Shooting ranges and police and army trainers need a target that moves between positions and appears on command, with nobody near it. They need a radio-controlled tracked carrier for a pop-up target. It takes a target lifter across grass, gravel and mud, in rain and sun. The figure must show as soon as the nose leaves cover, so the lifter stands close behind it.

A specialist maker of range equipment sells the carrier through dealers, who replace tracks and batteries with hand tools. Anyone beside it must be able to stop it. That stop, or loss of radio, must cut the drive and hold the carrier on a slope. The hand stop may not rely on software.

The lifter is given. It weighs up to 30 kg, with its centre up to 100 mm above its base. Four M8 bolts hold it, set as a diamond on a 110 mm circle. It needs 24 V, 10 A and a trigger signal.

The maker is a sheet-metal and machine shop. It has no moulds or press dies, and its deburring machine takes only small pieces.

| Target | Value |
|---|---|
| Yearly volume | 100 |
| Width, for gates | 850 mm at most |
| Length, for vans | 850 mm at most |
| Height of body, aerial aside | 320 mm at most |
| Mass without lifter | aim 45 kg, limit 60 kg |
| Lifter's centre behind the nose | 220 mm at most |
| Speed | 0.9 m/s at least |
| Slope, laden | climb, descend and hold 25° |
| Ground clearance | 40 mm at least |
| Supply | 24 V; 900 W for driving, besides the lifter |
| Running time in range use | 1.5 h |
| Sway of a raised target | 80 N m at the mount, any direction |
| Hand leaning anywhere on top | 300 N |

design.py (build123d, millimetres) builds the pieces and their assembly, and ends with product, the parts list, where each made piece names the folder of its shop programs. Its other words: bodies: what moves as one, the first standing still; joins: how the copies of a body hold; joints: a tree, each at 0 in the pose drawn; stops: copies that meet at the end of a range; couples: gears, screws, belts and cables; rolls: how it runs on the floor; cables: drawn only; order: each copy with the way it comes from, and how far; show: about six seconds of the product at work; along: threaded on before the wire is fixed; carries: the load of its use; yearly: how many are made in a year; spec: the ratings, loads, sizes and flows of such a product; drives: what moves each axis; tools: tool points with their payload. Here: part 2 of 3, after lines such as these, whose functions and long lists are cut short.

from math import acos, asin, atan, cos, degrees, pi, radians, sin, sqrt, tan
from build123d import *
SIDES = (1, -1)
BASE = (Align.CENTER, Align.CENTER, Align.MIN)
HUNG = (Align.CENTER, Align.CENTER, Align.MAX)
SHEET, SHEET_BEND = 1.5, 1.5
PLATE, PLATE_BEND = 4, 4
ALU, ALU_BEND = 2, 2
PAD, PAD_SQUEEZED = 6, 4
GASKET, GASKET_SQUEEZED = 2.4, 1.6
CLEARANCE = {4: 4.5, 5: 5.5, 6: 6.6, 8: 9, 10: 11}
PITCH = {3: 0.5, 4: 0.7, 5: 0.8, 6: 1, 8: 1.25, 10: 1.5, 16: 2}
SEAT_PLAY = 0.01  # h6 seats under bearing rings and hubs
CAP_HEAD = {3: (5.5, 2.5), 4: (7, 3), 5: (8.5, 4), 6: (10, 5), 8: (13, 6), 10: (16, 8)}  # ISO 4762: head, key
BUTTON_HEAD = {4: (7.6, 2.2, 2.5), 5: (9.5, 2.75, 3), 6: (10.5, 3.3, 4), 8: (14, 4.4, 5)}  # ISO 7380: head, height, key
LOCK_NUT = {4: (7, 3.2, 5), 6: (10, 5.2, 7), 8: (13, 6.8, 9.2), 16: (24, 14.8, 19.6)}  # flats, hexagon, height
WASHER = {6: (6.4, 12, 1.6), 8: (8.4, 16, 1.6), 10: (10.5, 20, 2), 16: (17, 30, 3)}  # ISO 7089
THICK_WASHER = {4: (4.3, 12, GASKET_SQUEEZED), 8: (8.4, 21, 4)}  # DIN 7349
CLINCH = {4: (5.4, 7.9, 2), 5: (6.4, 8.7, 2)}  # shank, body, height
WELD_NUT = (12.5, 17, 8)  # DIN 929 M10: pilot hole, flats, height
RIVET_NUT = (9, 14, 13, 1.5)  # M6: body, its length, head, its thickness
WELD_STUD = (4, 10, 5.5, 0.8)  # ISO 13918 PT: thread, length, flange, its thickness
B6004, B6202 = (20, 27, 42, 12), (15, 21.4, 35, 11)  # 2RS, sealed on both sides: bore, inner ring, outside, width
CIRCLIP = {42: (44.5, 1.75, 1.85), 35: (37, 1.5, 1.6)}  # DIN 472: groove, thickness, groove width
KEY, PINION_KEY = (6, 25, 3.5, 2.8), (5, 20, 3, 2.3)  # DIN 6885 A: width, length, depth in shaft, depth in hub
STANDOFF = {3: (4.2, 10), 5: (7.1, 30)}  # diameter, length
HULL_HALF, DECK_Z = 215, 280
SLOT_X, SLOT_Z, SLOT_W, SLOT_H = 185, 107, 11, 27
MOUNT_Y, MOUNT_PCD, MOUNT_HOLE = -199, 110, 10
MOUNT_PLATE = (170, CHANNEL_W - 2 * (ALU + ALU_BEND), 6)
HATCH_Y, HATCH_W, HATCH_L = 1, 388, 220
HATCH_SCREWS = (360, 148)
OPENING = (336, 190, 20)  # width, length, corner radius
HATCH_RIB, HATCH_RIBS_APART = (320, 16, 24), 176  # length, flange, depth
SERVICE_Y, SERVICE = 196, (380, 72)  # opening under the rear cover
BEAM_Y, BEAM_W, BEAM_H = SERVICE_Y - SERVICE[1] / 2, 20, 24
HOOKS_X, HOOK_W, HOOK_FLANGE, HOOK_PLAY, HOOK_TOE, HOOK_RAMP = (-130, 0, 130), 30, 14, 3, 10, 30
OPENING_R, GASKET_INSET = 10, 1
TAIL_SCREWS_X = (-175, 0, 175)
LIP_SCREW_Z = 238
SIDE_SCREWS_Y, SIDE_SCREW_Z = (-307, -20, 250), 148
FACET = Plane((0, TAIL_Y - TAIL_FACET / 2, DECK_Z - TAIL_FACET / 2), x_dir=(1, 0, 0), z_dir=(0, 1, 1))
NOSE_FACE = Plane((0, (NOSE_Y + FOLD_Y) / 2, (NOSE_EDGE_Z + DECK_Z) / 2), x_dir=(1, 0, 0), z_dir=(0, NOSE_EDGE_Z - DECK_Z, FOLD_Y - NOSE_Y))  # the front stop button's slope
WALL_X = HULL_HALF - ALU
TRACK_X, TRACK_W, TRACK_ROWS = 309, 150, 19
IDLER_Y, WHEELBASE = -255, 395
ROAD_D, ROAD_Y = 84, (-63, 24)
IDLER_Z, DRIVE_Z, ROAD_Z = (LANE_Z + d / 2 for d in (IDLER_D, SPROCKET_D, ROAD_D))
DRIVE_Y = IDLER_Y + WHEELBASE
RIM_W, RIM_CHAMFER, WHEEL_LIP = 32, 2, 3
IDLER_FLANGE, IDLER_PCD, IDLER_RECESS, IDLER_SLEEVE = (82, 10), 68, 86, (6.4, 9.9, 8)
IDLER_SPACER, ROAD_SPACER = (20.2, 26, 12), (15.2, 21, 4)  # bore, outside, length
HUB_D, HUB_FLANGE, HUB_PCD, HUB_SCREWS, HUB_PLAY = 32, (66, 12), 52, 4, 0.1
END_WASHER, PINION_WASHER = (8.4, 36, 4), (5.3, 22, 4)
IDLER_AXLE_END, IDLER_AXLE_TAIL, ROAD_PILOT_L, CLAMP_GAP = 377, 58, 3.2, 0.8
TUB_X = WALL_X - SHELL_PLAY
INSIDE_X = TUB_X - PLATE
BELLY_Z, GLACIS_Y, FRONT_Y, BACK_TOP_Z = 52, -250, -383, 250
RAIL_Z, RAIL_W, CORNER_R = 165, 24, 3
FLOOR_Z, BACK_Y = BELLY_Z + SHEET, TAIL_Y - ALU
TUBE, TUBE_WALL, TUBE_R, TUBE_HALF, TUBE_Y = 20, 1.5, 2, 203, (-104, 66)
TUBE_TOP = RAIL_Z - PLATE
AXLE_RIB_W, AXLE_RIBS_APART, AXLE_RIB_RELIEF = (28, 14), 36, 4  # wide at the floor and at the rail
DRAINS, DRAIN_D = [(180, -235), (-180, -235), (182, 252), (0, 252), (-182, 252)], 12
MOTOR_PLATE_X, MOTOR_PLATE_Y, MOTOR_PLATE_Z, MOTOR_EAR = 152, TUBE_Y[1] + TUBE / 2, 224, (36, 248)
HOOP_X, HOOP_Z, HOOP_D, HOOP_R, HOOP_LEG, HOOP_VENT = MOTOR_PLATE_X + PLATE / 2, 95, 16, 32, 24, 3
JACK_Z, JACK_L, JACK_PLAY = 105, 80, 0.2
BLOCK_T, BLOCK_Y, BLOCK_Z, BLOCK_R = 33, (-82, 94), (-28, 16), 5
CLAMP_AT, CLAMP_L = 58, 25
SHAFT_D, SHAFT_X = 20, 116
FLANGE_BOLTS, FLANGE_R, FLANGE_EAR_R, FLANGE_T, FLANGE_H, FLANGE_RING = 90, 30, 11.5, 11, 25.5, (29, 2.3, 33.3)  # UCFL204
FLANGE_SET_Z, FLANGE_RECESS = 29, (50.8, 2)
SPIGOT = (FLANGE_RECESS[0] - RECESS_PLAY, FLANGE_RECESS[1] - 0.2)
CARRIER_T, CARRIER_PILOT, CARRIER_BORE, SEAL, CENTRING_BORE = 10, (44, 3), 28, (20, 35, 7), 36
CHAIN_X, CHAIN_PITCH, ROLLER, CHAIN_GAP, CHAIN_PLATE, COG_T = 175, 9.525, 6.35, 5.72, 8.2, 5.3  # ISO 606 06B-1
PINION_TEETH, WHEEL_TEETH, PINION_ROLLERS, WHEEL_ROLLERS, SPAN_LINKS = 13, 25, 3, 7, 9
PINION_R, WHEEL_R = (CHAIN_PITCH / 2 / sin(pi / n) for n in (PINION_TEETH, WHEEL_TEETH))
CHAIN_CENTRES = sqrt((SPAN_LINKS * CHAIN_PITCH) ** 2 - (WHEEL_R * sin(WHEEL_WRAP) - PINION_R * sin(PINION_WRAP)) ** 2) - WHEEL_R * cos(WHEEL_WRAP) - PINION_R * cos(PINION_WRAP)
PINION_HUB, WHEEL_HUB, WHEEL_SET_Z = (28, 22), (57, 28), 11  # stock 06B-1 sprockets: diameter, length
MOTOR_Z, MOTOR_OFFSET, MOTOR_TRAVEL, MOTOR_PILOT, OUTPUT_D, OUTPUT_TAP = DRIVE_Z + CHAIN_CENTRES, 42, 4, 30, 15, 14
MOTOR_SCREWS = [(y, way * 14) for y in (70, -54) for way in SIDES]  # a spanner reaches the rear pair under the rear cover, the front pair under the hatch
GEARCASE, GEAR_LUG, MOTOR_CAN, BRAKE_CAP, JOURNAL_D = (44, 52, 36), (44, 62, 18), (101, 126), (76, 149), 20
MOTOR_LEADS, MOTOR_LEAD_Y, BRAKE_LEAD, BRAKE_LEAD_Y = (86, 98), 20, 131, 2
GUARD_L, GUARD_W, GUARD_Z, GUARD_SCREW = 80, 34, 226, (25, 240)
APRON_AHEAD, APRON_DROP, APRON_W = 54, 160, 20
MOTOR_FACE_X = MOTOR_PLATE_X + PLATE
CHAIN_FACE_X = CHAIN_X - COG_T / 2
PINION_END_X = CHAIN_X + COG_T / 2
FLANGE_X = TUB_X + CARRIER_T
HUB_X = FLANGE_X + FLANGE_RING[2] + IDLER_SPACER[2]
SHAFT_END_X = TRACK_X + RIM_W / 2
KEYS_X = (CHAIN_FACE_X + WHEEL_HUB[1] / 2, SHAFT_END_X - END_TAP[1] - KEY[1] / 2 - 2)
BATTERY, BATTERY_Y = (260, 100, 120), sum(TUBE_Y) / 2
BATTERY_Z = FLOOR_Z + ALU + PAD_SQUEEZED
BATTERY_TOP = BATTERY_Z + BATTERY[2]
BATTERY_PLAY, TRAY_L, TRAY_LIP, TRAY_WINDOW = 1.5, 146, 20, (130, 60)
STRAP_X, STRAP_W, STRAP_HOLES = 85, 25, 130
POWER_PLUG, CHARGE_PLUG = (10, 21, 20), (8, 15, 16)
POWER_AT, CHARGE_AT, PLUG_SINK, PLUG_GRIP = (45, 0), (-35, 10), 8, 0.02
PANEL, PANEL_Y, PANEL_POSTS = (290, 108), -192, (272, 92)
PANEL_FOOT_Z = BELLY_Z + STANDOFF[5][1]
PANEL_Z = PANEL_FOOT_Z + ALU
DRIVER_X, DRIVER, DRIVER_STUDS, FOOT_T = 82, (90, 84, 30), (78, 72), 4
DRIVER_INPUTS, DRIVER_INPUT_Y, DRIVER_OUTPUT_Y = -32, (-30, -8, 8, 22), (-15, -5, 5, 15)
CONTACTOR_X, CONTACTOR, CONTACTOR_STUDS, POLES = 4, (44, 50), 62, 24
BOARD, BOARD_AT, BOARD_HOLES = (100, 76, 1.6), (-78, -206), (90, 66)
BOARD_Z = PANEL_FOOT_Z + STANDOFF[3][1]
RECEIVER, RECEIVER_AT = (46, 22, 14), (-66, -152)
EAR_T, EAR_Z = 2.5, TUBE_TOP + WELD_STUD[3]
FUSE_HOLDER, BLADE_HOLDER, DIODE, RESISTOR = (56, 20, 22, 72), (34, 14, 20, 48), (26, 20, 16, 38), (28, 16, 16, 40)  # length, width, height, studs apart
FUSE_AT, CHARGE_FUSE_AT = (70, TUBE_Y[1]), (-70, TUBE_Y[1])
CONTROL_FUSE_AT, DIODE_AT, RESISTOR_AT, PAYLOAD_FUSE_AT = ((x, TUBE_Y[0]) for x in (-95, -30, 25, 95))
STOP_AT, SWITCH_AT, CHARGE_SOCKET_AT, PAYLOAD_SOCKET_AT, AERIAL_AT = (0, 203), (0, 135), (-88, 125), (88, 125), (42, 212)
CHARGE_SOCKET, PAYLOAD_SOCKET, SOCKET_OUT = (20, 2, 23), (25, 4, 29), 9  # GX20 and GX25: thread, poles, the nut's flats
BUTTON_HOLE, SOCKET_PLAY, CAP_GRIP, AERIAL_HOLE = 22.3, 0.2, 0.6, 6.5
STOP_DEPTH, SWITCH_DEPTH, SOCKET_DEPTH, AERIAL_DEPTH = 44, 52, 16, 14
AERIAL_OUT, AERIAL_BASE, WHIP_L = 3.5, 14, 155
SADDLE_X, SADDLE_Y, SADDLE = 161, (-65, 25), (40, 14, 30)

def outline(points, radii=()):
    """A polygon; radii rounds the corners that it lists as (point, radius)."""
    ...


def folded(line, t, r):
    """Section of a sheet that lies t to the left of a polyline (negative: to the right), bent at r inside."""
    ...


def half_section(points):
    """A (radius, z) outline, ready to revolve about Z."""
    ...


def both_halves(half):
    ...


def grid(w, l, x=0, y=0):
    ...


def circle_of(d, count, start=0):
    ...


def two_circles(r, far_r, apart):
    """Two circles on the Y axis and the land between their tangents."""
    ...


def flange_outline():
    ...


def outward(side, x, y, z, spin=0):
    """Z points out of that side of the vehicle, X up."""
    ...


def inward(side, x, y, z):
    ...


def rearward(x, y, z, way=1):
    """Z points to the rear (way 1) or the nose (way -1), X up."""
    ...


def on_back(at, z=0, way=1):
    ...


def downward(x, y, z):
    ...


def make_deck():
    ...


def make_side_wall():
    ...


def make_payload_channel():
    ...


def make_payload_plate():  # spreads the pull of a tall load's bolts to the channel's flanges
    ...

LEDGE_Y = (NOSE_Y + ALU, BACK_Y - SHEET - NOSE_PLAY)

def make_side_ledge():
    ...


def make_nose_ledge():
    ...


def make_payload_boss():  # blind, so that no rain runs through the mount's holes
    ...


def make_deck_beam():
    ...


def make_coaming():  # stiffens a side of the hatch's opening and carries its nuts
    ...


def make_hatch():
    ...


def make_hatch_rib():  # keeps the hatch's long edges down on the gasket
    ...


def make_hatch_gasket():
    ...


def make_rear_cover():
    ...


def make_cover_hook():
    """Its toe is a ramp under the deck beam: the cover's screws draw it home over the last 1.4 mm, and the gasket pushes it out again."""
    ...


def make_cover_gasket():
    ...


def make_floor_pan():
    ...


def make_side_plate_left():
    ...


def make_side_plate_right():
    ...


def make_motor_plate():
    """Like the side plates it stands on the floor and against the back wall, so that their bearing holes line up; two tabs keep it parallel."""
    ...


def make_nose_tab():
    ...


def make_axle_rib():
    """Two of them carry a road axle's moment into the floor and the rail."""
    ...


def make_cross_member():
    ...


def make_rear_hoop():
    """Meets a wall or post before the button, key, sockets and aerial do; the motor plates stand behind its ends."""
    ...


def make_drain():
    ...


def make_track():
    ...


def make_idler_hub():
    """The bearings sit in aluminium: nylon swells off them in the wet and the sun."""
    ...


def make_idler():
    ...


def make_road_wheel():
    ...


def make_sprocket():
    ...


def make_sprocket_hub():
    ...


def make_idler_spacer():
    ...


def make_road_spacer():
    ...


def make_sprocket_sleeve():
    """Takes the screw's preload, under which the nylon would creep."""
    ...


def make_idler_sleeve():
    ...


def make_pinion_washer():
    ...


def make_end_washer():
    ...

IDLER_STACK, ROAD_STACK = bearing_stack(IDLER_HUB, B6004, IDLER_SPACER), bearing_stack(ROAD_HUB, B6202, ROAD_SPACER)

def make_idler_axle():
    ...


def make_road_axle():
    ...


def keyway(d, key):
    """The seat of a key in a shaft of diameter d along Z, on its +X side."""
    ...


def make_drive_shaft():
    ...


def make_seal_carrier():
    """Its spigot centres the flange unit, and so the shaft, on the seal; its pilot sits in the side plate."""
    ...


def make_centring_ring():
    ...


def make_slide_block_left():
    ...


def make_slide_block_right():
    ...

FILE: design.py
def make_chain_guard_left():
    """A hood over the pinion, and an apron between the chain and the battery bay."""
    with BuildPart() as guard:
        extrude(Plane.XZ * folded([(0, MOTOR_EAR[1] - GUARD_Z), (0, 0), (GUARD_W, 0)], ALU, ALU_BEND), amount=GUARD_L / 2, both=True)
        apron = folded([(0, 0), (-APRON_AHEAD, 0), (-APRON_AHEAD, -APRON_DROP)], -ALU, ALU_BEND)
        extrude(Plane.YZ.offset(CHAIN_X - MOTOR_FACE_X) * apron, amount=APRON_W / 2, both=True)
        with BuildSketch(Plane.YZ):
            with Locations([(way * GUARD_SCREW[0], GUARD_SCREW[1] - GUARD_Z) for way in SIDES]):
                Circle(CLEARANCE[4] / 2)
        extrude(amount=ALU, mode=Mode.SUBTRACT)
    return guard.part


def make_chain_guard_right():
    with BuildPart() as guard:
        add(mirror(make_chain_guard_left(), about=Plane.YZ, mode=Mode.PRIVATE))
    return guard.part


# Bought drive parts

def make_flange_housing():
    with BuildPart() as housing:
        extrude(flange_outline(), amount=FLANGE_T)
        Cone(FLANGE_R - 1, FLANGE_R - 3, FLANGE_H, align=BASE)
        Cylinder(23.5, 7, align=BASE, mode=Mode.SUBTRACT)
        Cylinder(FLANGE_RECESS[0] / 2, FLANGE_RECESS[1], align=BASE, mode=Mode.SUBTRACT)
        with Locations((0, 0, FLANGE_H)):
            CounterBoreHole(FLANGE_RING[0] / 2 + 0.03, 23.5, 2.5)
        with GridLocations(0, FLANGE_BOLTS, 1, 2):
            Hole(12 / 2)
    return housing.part


def make_flange_insert():
    d, start, end = FLANGE_RING
    with BuildPart() as insert:
        with Locations((0, 0, start)):
            Cylinder(d / 2, end - start, align=BASE)
        Hole(SHAFT_D / 2)
        with Locations(outward(1, 0, 0, FLANGE_SET_Z)):
            Cylinder(6 / 2, d, align=BASE, mode=Mode.SUBTRACT)
    return insert.part


def make_shaft_seal():
    r, big, h = SEAL[0] / 2, SEAL[1] / 2, SEAL[2]
    with BuildPart() as seal:
        revolve(half_section([(big, 0), (big, h), (r + 2, h), (r - 0.3, 2), (r + 1, 0.5), (r + 2.5, 2), (r + 3.5, h - 1.5), (big - 1.5, h - 1.5), (big - 1.5, 0)]), Axis.Z)
    return seal.part


def chain_cog(teeth, pitch_r, first_gap, flank):
    """Outline of a 06B chain wheel, with a gap at the angle first_gap."""
    seat, lean = ROLLER / 2 + 0.05, radians(flank)
    root = (-seat * sin(lean), seat * cos(lean))
    mouth = (root[0] + ROLLER * cos(lean), root[1] + ROLLER * sin(lean))
    with BuildSketch() as cog:
        Circle(pitch_r + 1.7)
        with PolarLocations(pitch_r, teeth, first_gap):
            Circle(seat, mode=Mode.SUBTRACT)
            Polygon((root[0], -root[1]), (mouth[0], -mouth[1]), mouth, root, align=None, mode=Mode.SUBTRACT)
    return cog.sketch


def make_chain_wheel():
    with BuildPart() as wheel:
        extrude(chain_cog(WHEEL_TEETH, WHEEL_R, 180, 28), amount=COG_T)
        Cylinder(WHEEL_HUB[0] / 2, WHEEL_HUB[1], align=BASE)
        Hole(SHAFT_D / 2)
        Box(SHAFT_D / 2 + KEY[3], KEY[0], WHEEL_HUB[1], align=(Align.MIN, Align.CENTER, Align.MIN), mode=Mode.SUBTRACT)
        with Locations(outward(1, 0, 0, WHEEL_SET_Z)):
            Cylinder(6 / 2, WHEEL_HUB[0], align=BASE, mode=Mode.SUBTRACT)
    return wheel.part


def make_pinion():
    with BuildPart() as pinion:
        extrude(chain_cog(PINION_TEETH, PINION_R, 0, 35), amount=-COG_T)
        Cylinder(PINION_HUB[0] / 2, PINION_HUB[1], align=HUNG)
        Hole(OUTPUT_D / 2)
        Box(OUTPUT_D / 2 + PINION_KEY[3], PINION_KEY[0], PINION_HUB[1], align=(Align.MIN, Align.CENTER, Align.MAX), mode=Mode.SUBTRACT)
    return pinion.part


def make_chain():
    small = [(CHAIN_CENTRES + PINION_R * cos(a), PINION_R * sin(a)) for a in (2 * pi * k / PINION_TEETH for k in range(PINION_ROLLERS + 1))]
    large = [(-WHEEL_R * cos(a), WHEEL_R * sin(a)) for a in (2 * pi * k / WHEEL_TEETH for k in range(WHEEL_ROLLERS, -1, -1))]
    span = [tuple(a + (b - a) * k / SPAN_LINKS for a, b in zip(small[-1], large[0])) for k in range(1, SPAN_LINKS)]
    half = small + span + large
    pins = [Vector(p) for p in half + [(x, -y) for x, y in half[-2:0:-1]]]
    links = [Location((a + b) / 2, degrees(acos((b - a).normalized().X)) * (1 if b.Y > a.Y else -1)) for a, b in zip(pins, pins[1:] + pins[:1])]
    with BuildPart() as chain:
        with Locations(pins):
            Cylinder(ROLLER / 2, CHAIN_GAP)
            Cylinder(3.28 / 2, 13.5)
        for start, thickness, plates in ((CHAIN_GAP / 2, 1.3, links[::2]), (CHAIN_GAP / 2 + 1.4, 1, links[1::2])):
            with BuildSketch(Plane.XY.offset(start), Plane.XY.offset(-start - thickness)):
                with Locations(plates):
                    SlotCenterToCenter(CHAIN_PITCH, CHAIN_PLATE)
            extrude(amount=thickness)
    return chain.part


def make_gearmotor():
    """The mounting face is z = 0, the output is on the Z axis, and the motor lies toward +Y. The cap holds brake and encoder."""
    gear_r, bell_r, gear_l = GEARCASE
    with BuildPart() as motor:
        extrude(two_circles(gear_r, bell_r, MOTOR_OFFSET), amount=-gear_l)
        chamfer(edges().group_by(Axis.Z)[0], 1)
        with BuildSketch():
            RectangleRounded(*GEAR_LUG[:2], 8, align=(Align.CENTER, Align.MAX))
        extrude(amount=-GEAR_LUG[2])
        with Locations((0, MOTOR_OFFSET)):
            Cylinder(MOTOR_CAN[0] / 2, MOTOR_CAN[1], align=HUNG)
            with Locations((0, 0, -MOTOR_CAN[1])):
                Cylinder(bell_r, 16, align=BASE)
                Cylinder(BRAKE_CAP[0] / 2, BRAKE_CAP[1] - MOTOR_CAN[1], align=HUNG)
        chamfer(edges().group_by(Axis.Z)[0], 3)
        with Locations((0, -MOTOR_LEAD_Y, -sum(MOTOR_LEADS) / 2)):
            Box(18, 20, 26, align=(Align.CENTER, Align.MIN, Align.CENTER))
        with Locations((0, -BRAKE_LEAD_Y, -BRAKE_LEAD)):
            Box(14, 10, 8, align=(Align.CENTER, Align.MIN, Align.CENTER))
        Cylinder(MOTOR_PILOT / 2, 3, align=BASE)
        with Locations((0, 0, 3)):
            Hole(JOURNAL_D / 2 + 0.03, 28)
        with Locations([(z, y) for y, z in MOTOR_SCREWS]):
            Cylinder(6 / 2, 14, align=HUNG, mode=Mode.SUBTRACT)
    return motor.part


OUTPUT_L = PINION_END_X - MOTOR_PLATE_X


def make_gearmotor_output():
    with BuildPart() as output:
        with Locations((0, 0, OUTPUT_L - PINION_HUB[1])):
            Cylinder(JOURNAL_D / 2, OUTPUT_L - PINION_HUB[1] + 25, align=HUNG)
            Cylinder((OUTPUT_D - SEAT_PLAY) / 2, PINION_HUB[1] - CLAMP_GAP, align=BASE)
        chamfer(edges().group_by(Axis.Z)[-1], 0.3)
        with Locations((0, 0, OUTPUT_L - (PINION_HUB[1] + CLAMP_GAP) / 2)):
            add(keyway(OUTPUT_D, PINION_KEY), mode=Mode.SUBTRACT)
        with Locations((0, 0, OUTPUT_L)):
            Cylinder(5 / 2, OUTPUT_TAP, align=HUNG, mode=Mode.SUBTRACT)
    return output.part


# Battery and electrics

def make_battery_tray():
    half = BATTERY[0] / 2 + BATTERY_PLAY + ALU_BEND
    with BuildPart() as tray:
        extrude(Plane.XZ * folded(both_halves([(half, TRAY_LIP), (half, ALU)]), ALU, ALU_BEND), amount=TRAY_L / 2, both=True)
        with BuildSketch():
            RectangleRounded(*TRAY_WINDOW, OPENING_R)
            with GridLocations(2 * STRAP_X, STRAP_HOLES, 2, 2):
                Circle(CLEARANCE[6] / 2)
        extrude(amount=ALU, mode=Mode.SUBTRACT)
    return tray.part


def make_battery_pad():
    with BuildPart() as pad:
        with BuildSketch():
            RectangleRounded(BATTERY[0] - 4, BATTERY[1] - 4, 4)
            RectangleRounded(*TRAY_WINDOW, OPENING_R, mode=Mode.SUBTRACT)
        extrude(amount=PAD)
    return pad.part


def make_battery_strap():
    half, high = BATTERY[1] / 2 + BATTERY_PLAY, PAD_SQUEEZED + BATTERY[2]
    with BuildPart() as strap:
        extrude(Plane.YZ * folded(both_halves([(TRAY_L / 2, 0), (half, 0), (half, high)]), -ALU, ALU_BEND), amount=STRAP_W / 2, both=True)
        with GridLocations(0, STRAP_HOLES, 1, 2):
            Hole(CLEARANCE[6] / 2)
    return strap.part


def plug_outline(size, more=0):
    """A plug's keyed section: two corners are cut off."""
    w, l = size[0] / 2 + more, size[1] / 2 + more
    return outline(both_halves([(w, -l), (w, l - 3), (w - 3, l)]))


def make_battery():
    with BuildPart() as battery:
        Box(*BATTERY, align=BASE)
        fillet(edges(), 4)
        for size, at, turn in ((POWER_PLUG, POWER_AT, 0), (CHARGE_PLUG, CHARGE_AT, 90)):
            seat = Location((*at, BATTERY[2]), turn)
            extrude(seat * plug_outline(size, 1.5), amount=2, dir=(0, 0, 1))
            extrude(seat * plug_outline(size), amount=PLUG_SINK, both=True, mode=Mode.SUBTRACT)
    return battery.part


def make_plug(size):
    with BuildPart() as plug:
        extrude(plug_outline(size, PLUG_GRIP), amount=-PLUG_SINK)
        extrude(plug_outline(size, PLUG_GRIP), amount=size[2])
        chamfer(edges().group_by(Axis.Z)[0], 0.5)
    return plug.part


PANEL_M4 = grid(*DRIVER_STUDS, DRIVER_X) + [(CONTACTOR_X, way * CONTACTOR_STUDS / 2) for way in SIDES]
PANEL_M3 = grid(*BOARD_HOLES, BOARD_AT[0], BOARD_AT[1] - PANEL_Y)


def make_electronics_plate():
    with BuildPart() as plate:
        with BuildSketch():
            RectangleRounded(*PANEL, 4)
            for places, d in ((grid(*PANEL_POSTS), CLEARANCE[5]), (PANEL_M4, 4), (PANEL_M3, STANDOFF[3][0])):
                with Locations(places):
                    Circle(d / 2, mode=Mode.SUBTRACT)
        extrude(amount=ALU)
    return plate.part


def make_motor_driver():
    w, l, h = DRIVER
    with BuildPart() as driver:
        with BuildSketch():
            RectangleRounded(w, l, 3)
            with GridLocations(*DRIVER_STUDS, 2, 2):
                Circle(CLEARANCE[4] / 2, mode=Mode.SUBTRACT)
        extrude(amount=FOOT_T)
        Box(48, l, 18, align=BASE)
        with GridLocations(6, 0, 8, 1):
            Box(2, l, h + 4, align=BASE)
        with Locations((DRIVER_INPUTS, 7), (-DRIVER_INPUTS, 0)):
            Box(14, 44, h, align=BASE)
        with Locations((DRIVER_INPUTS + 2, DRIVER_INPUT_Y[0] + 6)):
            Box(7, 11, h, align=BASE)
    return driver.part


def make_contactor():
    d, h = CONTACTOR
    with BuildPart() as contactor:
        with BuildSketch():
            SlotCenterToCenter(CONTACTOR_STUDS, 16, rotation=90)
            with GridLocations(0, CONTACTOR_STUDS, 1, 2):
                Circle(CLEARANCE[4] / 2, mode=Mode.SUBTRACT)
        extrude(amount=FOOT_T)
        Cylinder(d / 2, h, align=BASE)
        with Locations((0, 0, h)):
            Box(2, 20, 14, align=BASE)
            with GridLocations(POLES, 0, 2, 1):
                Cylinder(6, 10, align=BASE)
                Cylinder(3, 14, align=BASE)
            with Locations((0, -16)):
                Box(12, 6, 4, align=BASE)
    return contactor.part


def make_control_board():
    with BuildPart() as board:
        with BuildSketch():
            RectangleRounded(*BOARD[:2], CORNER_R)
            with GridLocations(*BOARD_HOLES, 2, 2):
                Circle(3.2 / 2, mode=Mode.SUBTRACT)
        extrude(amount=BOARD[2])
    return board.part


def make_receiver():
    with BuildPart() as receiver:
        Box(*RECEIVER, align=BASE)
        fillet(edges().filter_by(Axis.Z), 3)
    return receiver.part


def make_eared_case(sizes):
    *size, studs = sizes
    with BuildPart() as case:
        with BuildSketch():
            SlotCenterToCenter(studs, 9)
            with GridLocations(studs, 0, 2, 1):
                Circle(CLEARANCE[4] / 2, mode=Mode.SUBTRACT)
        extrude(amount=EAR_T)
        Box(*size, align=BASE)
        chamfer(edges().group_by(Axis.Z)[-1], 1)
    return case.part


def make_stop_button():
    with BuildPart() as button:
        revolve(half_section([(0, -12), (11, -12), (11, 0), (15, 0), (15, 6), (9, 7), (9, 17), (20, 20), (20, 27), (16, 32), (0, 34)]), Axis.Z)
    return button.part


def make_stop_contacts():
    with BuildPart() as block:
        Cylinder(15, 14, align=BASE)
        Hole(11)
        with Locations((0, 0, 14)):
            Box(36, 30, STOP_DEPTH - SHEET - 14, align=BASE)
    return block.part


def make_main_switch():
    with BuildPart() as switch:
        revolve(half_section([(0, -38), (22, -38), (24, -36), (24, -SHEET), (11, -SHEET), (11, 12), (6, 12), (6, -6), (0, -6)]), Axis.Z)
        with Locations((0, 0, -38)):
            with GridLocations(0, POLES, 1, 2):
                Cylinder(7, 8, align=HUNG)
                Cylinder(4, SWITCH_DEPTH - 38, align=HUNG)
            with GridLocations(POLES, 0, 2, 1):
                Box(0.8, 6.3, 7, align=HUNG)
    return switch.part


def make_switch_key():
    with BuildPart() as key:
        revolve(half_section([(0, -6), (5.5, -6), (6, -5.5), (6, 12), (10, 12), (10, 17), (0, 17)]), Axis.Z)
        with BuildSketch(Plane.XY.offset(17)):
            SlotOverall(44, 8)
        extrude(amount=15)
    return key.part


def make_socket(sizes):
    r, poles = sizes[0] / 2, sizes[1]
    with BuildPart() as socket:
        revolve(half_section([(0, -SOCKET_DEPTH), (r - 2, -SOCKET_DEPTH), (r - 2, -10), (r, -10), (r, 0), (r + 1.5, 0), (r + 1.5, 2), (r, 2), (r, SOCKET_OUT), (r - 1.7, SOCKET_OUT), (r - 1.7, -2), (0, -2)]), Axis.Z)
        with Locations((r - 2, 0, -2)):
            Cylinder(1.2, SOCKET_OUT + 2, align=BASE)
        with Locations((0, 0, -2)), PolarLocations(r / 2, poles, 180 / poles):
            Cylinder(1.5, 6, align=HUNG, mode=Mode.SUBTRACT)
    return socket.part


def make_socket_cap(sizes):
    r = (sizes[0] - CAP_GRIP) / 2
    with BuildPart() as cap:
        revolve(half_section([(0, SOCKET_OUT), (r, SOCKET_OUT), (r, 3), (r + 0.5, 2.5), (r + 2, 2.5), (r + 2, SOCKET_OUT + 1), (r + 1, SOCKET_OUT + 2), (0, SOCKET_OUT + 2)]), Axis.Z)
    return cap.part


def make_aerial_jack():
    with BuildPart() as jack:
        revolve(half_section([(0, -AERIAL_DEPTH), (2.5, -AERIAL_DEPTH), (2.5, -5), (4.5, -5), (4.5, -SHEET), (6.35 / 2, -SHEET), (6.35 / 2, 10), (0, 10)]), Axis.Z)
    return jack.part


def make_aerial_base():
    with BuildPart() as base:
        Cylinder(5, AERIAL_BASE, align=BASE)
        Cylinder(6.35 / 2, 6.5, align=BASE, mode=Mode.SUBTRACT)
        with Locations((0, 0, AERIAL_BASE)):
            Hole(3.03, 5)
    return base.part


def make_aerial():
    """Stowed across the tail; turned upright for use, its tip stands 87 above the deck."""
    with BuildPart() as aerial:
        Cylinder(5, 12, align=BASE)
        Cylinder(3, 4.5, align=HUNG)
        with Locations(rearward(0, 0, 6)):
            Cone(4.5, 3.5, WHIP_L, align=BASE)
    return aerial.part


def make_cable_saddle():
    w, l, h = SADDLE
    with BuildPart() as saddle:
        with BuildSketch(Plane.XZ):
            with Locations((0, h / 2)):
                RectangleRounded(w, h, 3)
                RectangleRounded(w - 4, h - 4, 1, mode=Mode.SUBTRACT)
            with Locations((0, h)):
                Rectangle(1, 8, rotation=30, mode=Mode.SUBTRACT)
        extrude(amount=l / 4, both=True)
        Box(w, l, 2, align=BASE)
    return saddle.part


# Standard parts

def hexagon(flats):
    with BuildSketch() as sketch:
        RegularPolygon(flats / 2, 6, major_radius=False)
    return sketch.sketch


def shank(d, length):
    tip = min(0.12 * d, 0.6)
    return [(0, -length), (d / 2 - tip, -length), (d / 2, tip - length), (d / 2, 0)]


def make_cap_screw(d, length):
    head, key = CAP_HEAD[d]
    with BuildPart() as screw:
        revolve(half_section(shank(d, length) + [(head / 2, 0), (head / 2, 0.9 * d), (head / 2 - 0.1 * d, d), (0, d)]), Axis.Z)
        extrude(Pos(0, 0, d) * hexagon(key), amount=-0.55 * d, mode=Mode.SUBTRACT)
    return screw.part


def make_button_screw(d, length):
    head, height, key = BUTTON_HEAD[d]
    with BuildPart() as screw:
        revolve(half_section(shank(d, length) + [(head / 2, 0), (head / 2, 0.15 * height), (0.44 * head, 0.45 * height), (0.34 * head, 0.78 * height), (0.62 * key, height), (0, height)]), Axis.Z)
        extrude(Pos(0, 0, height) * hexagon(key), amount=-0.6 * height, mode=Mode.SUBTRACT)
    return screw.part


def make_flanged_screw(d, length):
    with BuildPart() as screw:
        add(make_button_screw(d, length))
        Cylinder(13.6 / 2, 1.2, align=BASE)
    return screw.part


def make_hex_screw(d, length):
    r, height, edge = LOCK_NUT[d][0] / 2, 4, 0.62
    with BuildPart() as screw:
        revolve(half_section([(0, 0), (r - 0.01, 0), (1.16 * r, edge), (1.16 * r, height - edge), (r - 0.01, height), (0, height)]), Axis.Z)
        extrude(hexagon(2 * r), amount=height, mode=Mode.INTERSECT)
        revolve(half_section(shank(d, length) + [(0, 0)]), Axis.Z)
    return screw.part


def make_set_screw(d, length):
    with BuildPart() as screw:
        revolve(half_section(shank(d, length) + [(0, 0)]), Axis.Z)
        extrude(hexagon(d / 2), amount=-0.39 * length, mode=Mode.SUBTRACT)
    return screw.part


def make_lock_nut(d):
    flats, body, height = LOCK_NUT[d]
    r, edge = flats / 2, 0.062 * flats
    with BuildPart() as nut:
        revolve(half_section([(d / 2, 0), (r - 0.01, 0), (1.16 * r, edge), (1.16 * r, body - edge), (r - 0.01, body), (0.94 * r, body), (0.8 * r, height), (d / 2, height)]), Axis.Z)
        extrude(hexagon(flats), amount=height, mode=Mode.INTERSECT)
    return nut.part


def make_panel_nut(d, flats, height):
    with BuildPart() as nut:
        extrude(hexagon(flats), amount=height)
        Hole(d / 2)
    return nut.part


def make_weld_nut():
    pilot, flats, height = WELD_NUT
    with BuildPart() as nut:
        extrude(hexagon(flats), amount=height)
        Cylinder(pilot / 2 - 0.1, 0.9, align=HUNG)
        Hole(10 / 2)
    return nut.part


def make_rivet_nut():
    body, length, head, thickness = RIVET_NUT
    with BuildPart() as nut:
        Cylinder(head / 2, thickness, align=BASE)
        chamfer(edges().group_by(Axis.Z)[-1], 1)
        Cylinder(body / 2, length, align=HUNG)
        Hole(6 / 2)
    return nut.part


def make_clinch_nut(d):
    pilot, body, height = CLINCH[d]
    with BuildPart() as nut:
        Cylinder(body / 2, height, align=BASE)
        Cylinder(pilot / 2, 0.9, align=HUNG)
        Hole(d / 2)
    return nut.part


def make_stud(d, length):
    with BuildPart() as stud:
        Cylinder(d / 2, length, align=BASE)
        chamfer(edges().group_by(Axis.Z)[-1], min(0.12 * d, 0.6))
    return stud.part


def make_weld_stud():
    d, length, flange, thickness = WELD_STUD
    with BuildPart() as stud:
        add(make_stud(d, length))
        Cylinder(flange / 2, thickness, align=BASE)
    return stud.part


def make_ring(bore, outside, length):
    with BuildPart() as ring:
        Cylinder(outside / 2, length, align=BASE)
        Hole(bore / 2)
    return ring.part


def make_circlip(bore):
    groove, thickness, _ = CIRCLIP[bore]
    with BuildPart() as clip:
        with BuildSketch():
            Circle(groove / 2)
            with Locations((0.8, 0)):
                Circle(groove / 2 - 3, mode=Mode.SUBTRACT)
            with Locations([(bore / 2 - 3.5, way * 6) for way in SIDES]):
                Circle(2.8)
                Circle(1.1, mode=Mode.SUBTRACT)
            with Locations((groove / 2, 0)):
                Rectangle(16, 7, mode=Mode.SUBTRACT)
        extrude(amount=thickness)
    return clip.part


# Places

def hub_holes(side, x):
    return [outward(side, x, DRIVE_Y + y, DRIVE_Z + z) for y, z in circle_of(HUB_PCD, HUB_SCREWS, 45)]


def idler_holes(side, x):
    return [outward(side, x, IDLER_Y + y, IDLER_Z + z) for y, z in circle_of(IDLER_PCD, HUB_SCREWS, 45)]


def flange_holes(place, side, x):
    return [place(side, x, DRIVE_Y + way * FLANGE_BOLTS / 2, DRIVE_Z) for way in (-1, 1)]


def motor_holes(side, x):
    return [outward(side, x, DRIVE_Y + y, MOTOR_Z + z) for y, z in MOTOR_SCREWS]


def on_shaft(side, x):
    return outward(side, x, DRIVE_Y, DRIVE_Z)


def on_idler(side, x, y=0):
    return outward(side, x, IDLER_Y + y, IDLER_Z)


def radial(place, z, r):
    """A set screw's place: its top face r from the axis, on the X side."""
    return place * outward(1, r, 0, z)


ROAD_WHEELS = [(side, y) for side in SIDES for y in ROAD_Y]
INNER_UNITS = [inward(side, MOTOR_PLATE_X, DRIVE_Y, DRIVE_Z) for side in SIDES]
OUTER_UNITS = [on_shaft(side, FLANGE_X) for side in SIDES]
HATCH_Z = DECK_Z + GASKET_SQUEEZED
TRAY_STUDS, PLATE_POSTS = grid(2 * STRAP_X, STRAP_HOLES, y=BATTERY_Y), grid(*PANEL_POSTS, y=PANEL_Y)
HATCH_HOLES = grid(*HATCH_SCREWS, y=HATCH_Y)
TUBE_UNITS = ((CONTROL_FUSE_AT, BLADE_HOLDER), (DIODE_AT, DIODE), (RESISTOR_AT, RESISTOR), (PAYLOAD_FUSE_AT, BLADE_HOLDER), (FUSE_AT, FUSE_HOLDER), (CHARGE_FUSE_AT, BLADE_HOLDER))
TUBE_STUDS = [(x + way * sizes[3] / 2, y) for (x, y), sizes in TUBE_UNITS for way in SIDES]
MOUNT_PLATE_Z, IDLER_FACE_X = DECK_Z - 2 * ALU - MOUNT_PLATE[2], TRACK_X + IDLER_SLEEVE[2] / 2

if __name__ == "__main__":
    side_wall, motor_plate, nose_tab, track = make_side_wall(), make_motor_plate(), make_nose_tab(), make_track()
    sprocket, hub, shaft, carrier, seal = make_sprocket(), make_sprocket_hub(), make_drive_shaft(), make_seal_carrier(), make_shaft_seal()
    idler, idler_axle, idler_spacer, end_washer = make_idler(), make_idler_axle(), make_idler_spacer(), make_end_washer()
    road_wheel, road_axle, road_spacer, sleeve = make_road_wheel(), make_road_axle(), make_road_spacer(), make_sprocket_sleeve()
    cross_member, axle_rib, boss, hatch_rib, hook = make_cross_member(), make_axle_rib(), make_payload_boss(), make_hatch_rib(), make_cover_hook()
    coaming, side_ledge, drain, centring_ring = make_coaming(), make_side_ledge(), make_drain(), make_centring_ring()
    idler_hub, idler_sleeve, blade_holder = make_idler_hub(), make_idler_sleeve(), make_eared_case(BLADE_HOLDER)
    rivet_nut, side_screw, motor_screw = make_rivet_nut(), make_flanged_screw(6, 16), make_hex_screw(6, 16)
    housing, insert, chain_wheel, pinion, chain = make_flange_housing(), make_flange_insert(), make_chain_wheel(), make_pinion(), make_chain()
    gearmotor, output, strap = make_gearmotor(), make_gearmotor_output(), make_battery_strap()
    key, pinion_key = keyway(SHAFT_D, KEY), keyway(OUTPUT_D, PINION_KEY)
    washer, nut = {d: make_ring(*sizes) for d, sizes in WASHER.items()}, {d: make_lock_nut(d) for d in LOCK_NUT}
    thick_washer = {d: make_ring(*sizes) for d, sizes in THICK_WASHER.items()}
    inner_ring = {b: make_ring(b[0], b[1], b[3]) for b in (B6004, B6202)}
    outer_ring = {b: make_ring(b[1], b[2], b[3]) for b in (B6004, B6202)}
    circlip, weld_nut, clinch = {d: make_circlip(d) for d in CIRCLIP}, make_weld_nut(), {d: make_clinch_nut(d) for d in CLINCH}
    cap = {size: make_cap_screw(*size) for size in ((3, 6), (5, 10), (5, 16), (6, 20), (6, 45), (8, 20), (8, CLAMP_L), (8, JACK_L), (10, 20), (10, 25), (10, 35))}
    button = {size: make_button_screw(*size) for size in ((4, 6), (4, 12), (5, 8), (8, 20))}
    stud = {size: make_stud(*size) for size in ((4, 12), (6, 16))}
    insert_screw, wheel_screw, weld_stud = make_set_screw(6, 5), make_set_screw(6, 16), make_weld_stud()
    standoff, pinion_washer, saddle = {d: make_ring(d, *sizes) for d, sizes in STANDOFF.items()}, make_pinion_washer(), make_cable_saddle()
    stop_button, stop_contacts = make_stop_button(), make_stop_contacts()

    assembly = Compound(children=[
        Location() * make_floor_pan(),  # Floor pan-1
        Pos(TUB_X, 0, 0) * make_side_plate_left(),  # Side plate left-1
        Pos(-TUB_X, 0, 0) * make_side_plate_right(),  # Side plate right-1
        *[Pos(s * (MOTOR_PLATE_X + PLATE / 2), 0, 0) * motor_plate for s in SIDES],  # Motor plate
        *[Location((s * SLOT_X, FRONT_Y + SHEET + PLATE / 2, JACK_Z), 90 - 90 * s) * nose_tab for s in SIDES],  # Nose tab
        *[Location((s * INSIDE_X, y + way * AXLE_RIBS_APART / 2, FLOOR_Z), 90 + 90 * s) * Rot(90, 0, 0) * axle_rib for s, y in ROAD_WHEELS for way in SIDES],  # Axle rib
        *[Pos(0, y, TUBE_TOP - TUBE / 2) * cross_member for y in TUBE_Y],  # Cross member
        Pos(0, BACK_Y, HOOP_Z) * make_rear_hoop(),  # Rear hoop-1
        *[Pos(x, y, TUBE_TOP) * weld_stud for x, y in TUBE_STUDS],  # Tube stud

        *[outward(s, TUB_X, y, SIDE_SCREW_Z) * rivet_nut for s in SIDES for y in SIDE_SCREWS_Y],  # Side rivet nut
        *[p * weld_nut for s in SIDES for p in flange_holes(inward, s, INSIDE_X) + flange_holes(outward, s, MOTOR_FACE_X)],  # Bearing weld nut
        *[Pos(x, y, BELLY_Z) * stud[6, 16] for x, y in TRAY_STUDS],  # Tray stud
        *[Pos(x, y, BELLY_Z) * standoff[5] for x, y in PLATE_POSTS],  # Plate post
        *[on_back((x, LIP_SCREW_Z), -SHEET, -1) * clinch[5] for x in TAIL_SCREWS_X],  # Lip nut
        *[Pos(x, y, BELLY_Z) * drain for x, y in DRAINS],  # Drain

        Location() * make_deck(),  # Deck-1
        *[Pos(s * (HULL_HALF - ALU / 2), 0, 0) * side_wall for s in SIDES],  # Side wall
        *[Location((s * WALL_X, sum(LEDGE_Y) / 2, RAIL_Z), 90 * s) * side_ledge for s in SIDES],  # Side ledge
        Pos(0, LEDGE_Y[0], RAIL_Z) * make_nose_ledge(),  # Nose ledge-1
        Pos(0, MOUNT_Y, DECK_Z - ALU) * make_payload_channel(),  # Payload channel-1
        Pos(0, MOUNT_Y, MOUNT_PLATE_Z) * make_payload_plate(),  # Payload plate-1
        *[Pos(x, MOUNT_Y + y, MOUNT_PLATE_Z) * boss for x, y in circle_of(MOUNT_PCD, 4)],  # Payload boss
        Pos(0, BEAM_Y, DECK_Z - ALU) * make_deck_beam(),  # Deck beam-1
        *[Location((s * OPENING[0] / 2, HATCH_Y, DECK_Z - ALU), 90 - 90 * s) * coaming for s in SIDES],  # Coaming
        *[downward(x, y, DECK_Z - 2 * ALU) * clinch[4] for x, y in HATCH_HOLES],  # Hatch nut
        *[FACET.location * downward(x, 0, -ALU) * clinch[5] for x in TAIL_SCREWS_X],  # Cover nut
        *[outward(s, HULL_HALF, y, SIDE_SCREW_Z) * side_screw for s in SIDES for y in SIDE_SCREWS_Y],  # Side screw
        *[on_back((x, LIP_SCREW_Z), ALU) * button[5, 8] for x in TAIL_SCREWS_X],  # Lip screw
        Pos(0, HATCH_Y, DECK_Z) * make_hatch_gasket(),  # Hatch gasket-1
        Pos(0, HATCH_Y, HATCH_Z) * make_hatch(),  # Hatch-1
        *[Location((0, HATCH_Y + way * HATCH_RIBS_APART / 2, HATCH_Z), 90 - 90 * way) * hatch_rib for way in SIDES],  # Hatch rib
        *[Pos(x, y, DECK_Z) * thick_washer[4] for x, y in HATCH_HOLES],  # Hatch spacer
        *[Pos(x, y, HATCH_Z + ALU) * button[4, 12] for x, y in HATCH_HOLES],  # Hatch screw
        Pos(0, SERVICE_Y, DECK_Z) * make_cover_gasket(),  # Cover gasket-1
        Location() * make_rear_cover(),  # Rear cover-1
        *[Pos(x, BEAM_Y + HOOK_PLAY, HATCH_Z) * hook for x in HOOKS_X],  # Cover hook
        *[FACET.location * Pos(x, 0, ALU) * button[5, 8] for x in TAIL_SCREWS_X],  # Cover screw

        *[Pos(s * TRACK_X, 0, 0) * track for s in SIDES],  # Track
        *[on_shaft(s, TRACK_X) * sprocket for s in SIDES],  # Sprocket
        *[on_shaft(s, HUB_X) * hub for s in SIDES],  # Sprocket hub
        *[p * sleeve for s in SIDES for p in hub_holes(s, SHAFT_END_X - RIM_W)],  # Sprocket sleeve
        *[p * washer[6] for s in SIDES for p in hub_holes(s, SHAFT_END_X)],  # Sprocket washer
        *[p * cap[6, 45] for s in SIDES for p in hub_holes(s, SHAFT_END_X + WASHER[6][2])],  # Sprocket screw
        *[on_shaft(s, SHAFT_END_X) * end_washer for s in SIDES],  # End washer
        *[on_shaft(s, SHAFT_END_X + END_WASHER[2]) * cap[8, 20] for s in SIDES],  # End screw
        *[on_shaft(s, SHAFT_X) * shaft for s in SIDES],  # Drive shaft
        *[on_shaft(s, x) * key for s in SIDES for x in KEYS_X],  # Key
        *[p * housing for pair in zip(INNER_UNITS, OUTER_UNITS) for p in pair],  # Flange housing
        *[p * insert for pair in zip(INNER_UNITS, OUTER_UNITS) for p in pair],  # Flange insert
        *[radial(p, FLANGE_SET_Z, (SHAFT_D - SEAT_PLAY) / 2 + 5) * insert_screw for pair in zip(INNER_UNITS, OUTER_UNITS) for p in pair],  # Insert screw
        *[p * washer[10] for s in SIDES for p in flange_holes(inward, s, MOTOR_PLATE_X - FLANGE_T) + flange_holes(outward, s, FLANGE_X + FLANGE_T)],  # Flange washer
        *[p * cap[10, 25] for s in SIDES for p in flange_holes(inward, s, MOTOR_PLATE_X - FLANGE_T - WASHER[10][2])],  # Inner flange bolt
        *[p * cap[10, 35] for s in SIDES for p in flange_holes(outward, s, FLANGE_X + FLANGE_T + WASHER[10][2])],  # Outer flange bolt
        *[on_shaft(s, MOTOR_PLATE_X) * centring_ring for s in SIDES],  # Centring ring
        *[on_shaft(s, FLANGE_X) * carrier for s in SIDES],  # Seal carrier
        *[inward(s, FLANGE_X + SPIGOT[1], DRIVE_Y, DRIVE_Z) * seal for s in SIDES],  # Shaft seal
        *[on_shaft(s, CHAIN_FACE_X) * chain_wheel for s in SIDES],  # Chain wheel
        *[radial(on_shaft(s, CHAIN_FACE_X), WHEEL_SET_Z, SHAFT_D / 2 - KEY[2] + KEY[0] + 16) * wheel_screw for s in SIDES],  # Chain wheel screw
        *[on_shaft(s, CHAIN_X) * chain for s in SIDES],  # Chain
        *[outward(s, MOTOR_PLATE_X, DRIVE_Y, MOTOR_Z, 90 + 90 * s) * gearmotor for s in SIDES],  # Gearmotor
        *[outward(s, MOTOR_PLATE_X, DRIVE_Y, MOTOR_Z) * output for s in SIDES],  # Gearmotor output
        *[outward(s, PINION_END_X - (PINION_HUB[1] + CLAMP_GAP) / 2, DRIVE_Y, MOTOR_Z) * pinion_key for s in SIDES],  # Pinion key
        *[outward(s, PINION_END_X, DRIVE_Y, MOTOR_Z) * pinion for s in SIDES],  # Pinion
        *[outward(s, PINION_END_X, DRIVE_Y, MOTOR_Z) * pinion_washer for s in SIDES],  # Pinion washer
        *[outward(s, PINION_END_X + PINION_WASHER[2], DRIVE_Y, MOTOR_Z) * cap[5, 16] for s in SIDES],  # Pinion screw
        *[p * washer[6] for s in SIDES for p in motor_holes(s, MOTOR_FACE_X)],  # Motor washer
        *[p * motor_screw for s in SIDES for p in motor_holes(s, MOTOR_FACE_X + WASHER[6][2])],  # Motor screw
        Pos(MOTOR_FACE_X, DRIVE_Y, GUARD_Z) * make_chain_guard_left(),  # Chain guard left-1
        Pos(-MOTOR_FACE_X, DRIVE_Y, GUARD_Z) * make_chain_guard_right(),  # Chain guard right-1
        *[outward(s, MOTOR_FACE_X + ALU, DRIVE_Y + way * GUARD_SCREW[0], GUARD_SCREW[1]) * button[4, 6] for s in SIDES for way in SIDES],  # Guard screw

        Pos(INSIDE_X, IDLER_Y, IDLER_Z) * make_slide_block_left(),  # Slide block left-1
        Pos(-INSIDE_X, IDLER_Y, IDLER_Z) * make_slide_block_right(),  # Slide block right-1
        *[on_idler(s, TUB_X, way * CLAMP_AT) * thick_washer[8] for s in SIDES for way in SIDES],  # Clamp washer
        *[on_idler(s, TUB_X + THICK_WASHER[8][2], way * CLAMP_AT) * cap[8, CLAMP_L] for s in SIDES for way in SIDES],  # Clamp bolt
        *[rearward(s * SLOT_X, FRONT_Y, JACK_Z, -1) * washer[8] for s in SIDES],  # Jack washer
        *[rearward(s * SLOT_X, FRONT_Y - WASHER[8][2], JACK_Z, -1) * cap[8, JACK_L] for s in SIDES],  # Jack bolt
        *[rearward(s * SLOT_X, FRONT_Y + SHEET + PLATE + JACK_PLAY, JACK_Z) * nut[8] for s in SIDES],  # Jack nut
        *[on_idler(s, INSIDE_X) * idler_axle for s in SIDES],  # Idler axle
        *[inward(s, INSIDE_X - BLOCK_T, IDLER_Y, IDLER_Z) * washer[16] for s in SIDES],  # Idler axle washer
        *[inward(s, INSIDE_X - BLOCK_T - WASHER[16][2], IDLER_Y, IDLER_Z) * nut[16] for s in SIDES],  # Idler axle nut
        *[on_idler(s, TRACK_X) * idler for s in SIDES],  # Idler
        *[on_idler(s, TRACK_X) * idler_hub for s in SIDES],  # Idler hub
        *[p * idler_sleeve for s in SIDES for p in idler_holes(s, IDLER_FACE_X - IDLER_SLEEVE[2])],  # Idler sleeve
        *[p * washer[6] for s in SIDES for p in idler_holes(s, IDLER_FACE_X)],  # Idler washer
        *[p * cap[6, 20] for s in SIDES for p in idler_holes(s, IDLER_FACE_X + WASHER[6][2])],  # Idler screw
        *[on_idler(s, x) * inner_ring[B6004] for s in SIDES for x in IDLER_STACK[0:3:2]],  # Idler bearing inner ring
        *[on_idler(s, x) * outer_ring[B6004] for s in SIDES for x in IDLER_STACK[0:3:2]],  # Idler bearing outer ring
        *[p * idler_spacer for s in SIDES for p in (on_idler(s, IDLER_STACK[1]), on_idler(s, IDLER_STACK[3]), on_shaft(s, HUB_X - IDLER_SPACER[2]))],  # Idler spacer
        *[on_idler(s, IDLER_STACK[3]) * circlip[42] for s in SIDES],  # Idler circlip
        *[on_idler(s, IDLER_STACK[4]) * nut[16] for s in SIDES],  # Idler nut

        *[outward(s, TUB_X, y, ROAD_Z) * road_axle for s, y in ROAD_WHEELS],  # Road axle
        *[inward(s, INSIDE_X, y, ROAD_Z) * washer[10] for s, y in ROAD_WHEELS],  # Road axle washer
        *[inward(s, INSIDE_X - WASHER[10][2], y, ROAD_Z) * cap[10, 20] for s, y in ROAD_WHEELS],  # Road axle bolt
        *[outward(s, TRACK_X, y, ROAD_Z) * road_wheel for s, y in ROAD_WHEELS],  # Road wheel
        *[outward(s, x, y, ROAD_Z) * inner_ring[B6202] for s, y in ROAD_WHEELS for x in ROAD_STACK[0:3:2]],  # Road bearing inner ring
        *[outward(s, x, y, ROAD_Z) * outer_ring[B6202] for s, y in ROAD_WHEELS for x in ROAD_STACK[0:3:2]],  # Road bearing outer ring
        *[outward(s, ROAD_STACK[1], y, ROAD_Z) * road_spacer for s, y in ROAD_WHEELS],  # Road spacer
        *[outward(s, ROAD_STACK[3], y, ROAD_Z) * circlip[35] for s, y in ROAD_WHEELS],  # Road circlip
        *[outward(s, ROAD_STACK[3], y, ROAD_Z) * thick_washer[8] for s, y in ROAD_WHEELS],  # Road wheel washer
        *[outward(s, ROAD_STACK[3] + THICK_WASHER[8][2], y, ROAD_Z) * button[8, 20] for s, y in ROAD_WHEELS],  # Road wheel screw

        Pos(0, BATTERY_Y, FLOOR_Z) * make_battery_tray(),  # Battery tray-1
        Pos(0, BATTERY_Y, FLOOR_Z + ALU) * make_battery_pad(),  # Battery pad-1
        Pos(0, BATTERY_Y, BATTERY_Z) * make_battery(),  # Battery-1
        *[Pos(s * STRAP_X, BATTERY_Y, FLOOR_Z + ALU) * strap for s in SIDES],  # Battery strap
        *[Pos(x, y, FLOOR_Z + 2 * ALU) * nut[6] for x, y in TRAY_STUDS],  # Strap nut
        Pos(POWER_AT[0], BATTERY_Y + POWER_AT[1], BATTERY_TOP) * make_plug(POWER_PLUG),  # Power plug-1
        Location((CHARGE_AT[0], BATTERY_Y + CHARGE_AT[1], BATTERY_TOP), 90) * make_plug(CHARGE_PLUG),  # Charge plug-1
        Pos(0, PANEL_Y, PANEL_FOOT_Z) * make_electronics_plate(),  # Electronics plate-1
        *[Pos(x, y, PANEL_Z) * cap[5, 10] for x, y in PLATE_POSTS],  # Plate screw
        *[Pos(x, PANEL_Y + y, PANEL_FOOT_Z) * stud[4, 12] for x, y in PANEL_M4],  # Unit stud
        *[Pos(x, PANEL_Y + y, PANEL_Z + FOOT_T) * nut[4] for x, y in PANEL_M4],  # Unit nut
        *[Pos(x, PANEL_Y + y, PANEL_FOOT_Z) * standoff[3] for x, y in PANEL_M3],  # Standoff
        *[Pos(x, PANEL_Y + y, BOARD_Z + BOARD[2]) * cap[3, 6] for x, y in PANEL_M3],  # Board screw
        Pos(*BOARD_AT, BOARD_Z) * make_control_board(),  # Control board-1
        Pos(DRIVER_X, PANEL_Y, PANEL_Z) * make_motor_driver(),  # Motor driver-1
        Pos(CONTACTOR_X, PANEL_Y, PANEL_Z) * make_contactor(),  # Contactor-1
        Pos(*RECEIVER_AT, PANEL_Z) * make_receiver(),  # Receiver-1
        Pos(*FUSE_AT, EAR_Z) * make_eared_case(FUSE_HOLDER),  # Fuse holder-1
        Pos(*CHARGE_FUSE_AT, EAR_Z) * blade_holder,  # Charge fuse holder-1
        Pos(*CONTROL_FUSE_AT, EAR_Z) * blade_holder,  # Control fuse holder-1
        Pos(*PAYLOAD_FUSE_AT, EAR_Z) * blade_holder,  # Payload fuse holder-1
        Pos(*DIODE_AT, EAR_Z) * make_eared_case(DIODE),  # Bypass diode-1
        Pos(*RESISTOR_AT, EAR_Z) * make_eared_case(RESISTOR),  # Precharge resistor-1
        *[Pos(x, y, EAR_Z + EAR_T) * nut[4] for x, y in TUBE_STUDS],  # Tube stud nut
        *[p * stop_button for p in (on_back(STOP_AT), NOSE_FACE.location)],  # Stop button
        *[p * stop_contacts for p in (on_back(STOP_AT, -SHEET, -1), NOSE_FACE.location * downward(0, 0, -ALU))],  # Stop contacts
        on_back(SWITCH_AT) * make_main_switch(),  # Main switch-1
        on_back(SWITCH_AT) * make_panel_nut(22, 27, 5),  # Switch nut-1
        on_back(SWITCH_AT) * make_switch_key(),  # Switch key-1
        on_back(CHARGE_SOCKET_AT) * make_socket(CHARGE_SOCKET),  # Charge socket-1
        on_back(CHARGE_SOCKET_AT, -SHEET, -1) * make_panel_nut(*CHARGE_SOCKET[::2], 3),  # Charge socket nut-1
        on_back(CHARGE_SOCKET_AT) * make_socket_cap(CHARGE_SOCKET),  # Charge cap-1
        on_back(PAYLOAD_SOCKET_AT) * make_socket(PAYLOAD_SOCKET),  # Payload socket-1
        on_back(PAYLOAD_SOCKET_AT, -SHEET, -1) * make_panel_nut(*PAYLOAD_SOCKET[::2], 3),  # Payload socket nut-1
        on_back(PAYLOAD_SOCKET_AT) * make_socket_cap(PAYLOAD_SOCKET),  # Payload cap-1
        on_back(AERIAL_AT) * make_aerial_jack(),  # Aerial jack-1
        on_back(AERIAL_AT) * make_panel_nut(6.35, 8, 2),  # Aerial nut-1
        on_back(AERIAL_AT, AERIAL_OUT) * make_aerial_base(),  # Aerial base-1
        on_back(AERIAL_AT, AERIAL_OUT + AERIAL_BASE) * make_aerial(),  # Aerial-1
        *[Pos(s * SADDLE_X, y, FLOOR_Z) * saddle for s in SIDES for y in SADDLE_Y],  # Cable saddle
    ])


# The product's description

OLIVE, YELLOW_ZINC, ZINC, BLACK, BLACK_ANODISED = "#4d5a2e paint", "brass", "zinc steel", "black plastic", "black anodised"
UP, DOWN, NOSE, TAIL = [0, 0, 1], [0, 0, -1], [0, -1, 0], [0, 1, 0]
HANDS = ((0, 1, "left"), (1, -1, "right"))
GEARHEAD, CHAIN_RATIO = 13, WHEEL_TEETH / PINION_TEETH
JACK_TURN = PITCH[8] / 360


def copies(name, count=1, group=0):
    """The names of one side's or one wheel's copies."""
    return [f"{name}-{group * count + k + 1}" for k in range(count)]


def made(folder, material, finish, **more):
    return {"folder": folder, "material": material, "finish": finish, **more}


def unit(name, finish, grams, **more):
    return {"bought": name, "finish": finish, "grams": grams, **more}


def thread(male, d, start, end, pitch=None):
    along = lambda p: list(p) if isinstance(p, tuple) else [0, 0, p]
    return {"male": male, "d": d, "pitch": pitch or PITCH[d], "from": along(start), "to": along(end)}


def put(names, way=None, travel=40, **more):
    return {"put": [names] if isinstance(names, str) else names, **({"from": way, "travel": travel} if way else {}), **more}


def lead(d, finish, *corners):
    """A cable on the hull along straight runs, which meet in bends of three and a half diameters."""
    corners = [Vector(c) for c in corners]
    ways = [(b - a).normalized() for a, b in zip(corners, corners[1:])]
    points = [(corners[0], ways[0])]
    for corner, before, after in zip(corners[1:], ways, ways[1:]):
        back = 3.5 * d * tan(acos(before.dot(after)) / 2)
        points += [(corner - before * back, before), (corner + after * back, after)]
    points.append((corners[-1], ways[-1]))
    return {"d": d, "finish": finish, "through": [["hull", [round(v, 2) for v in p], [round(v, 4) for v in way]] for p, way in points]}
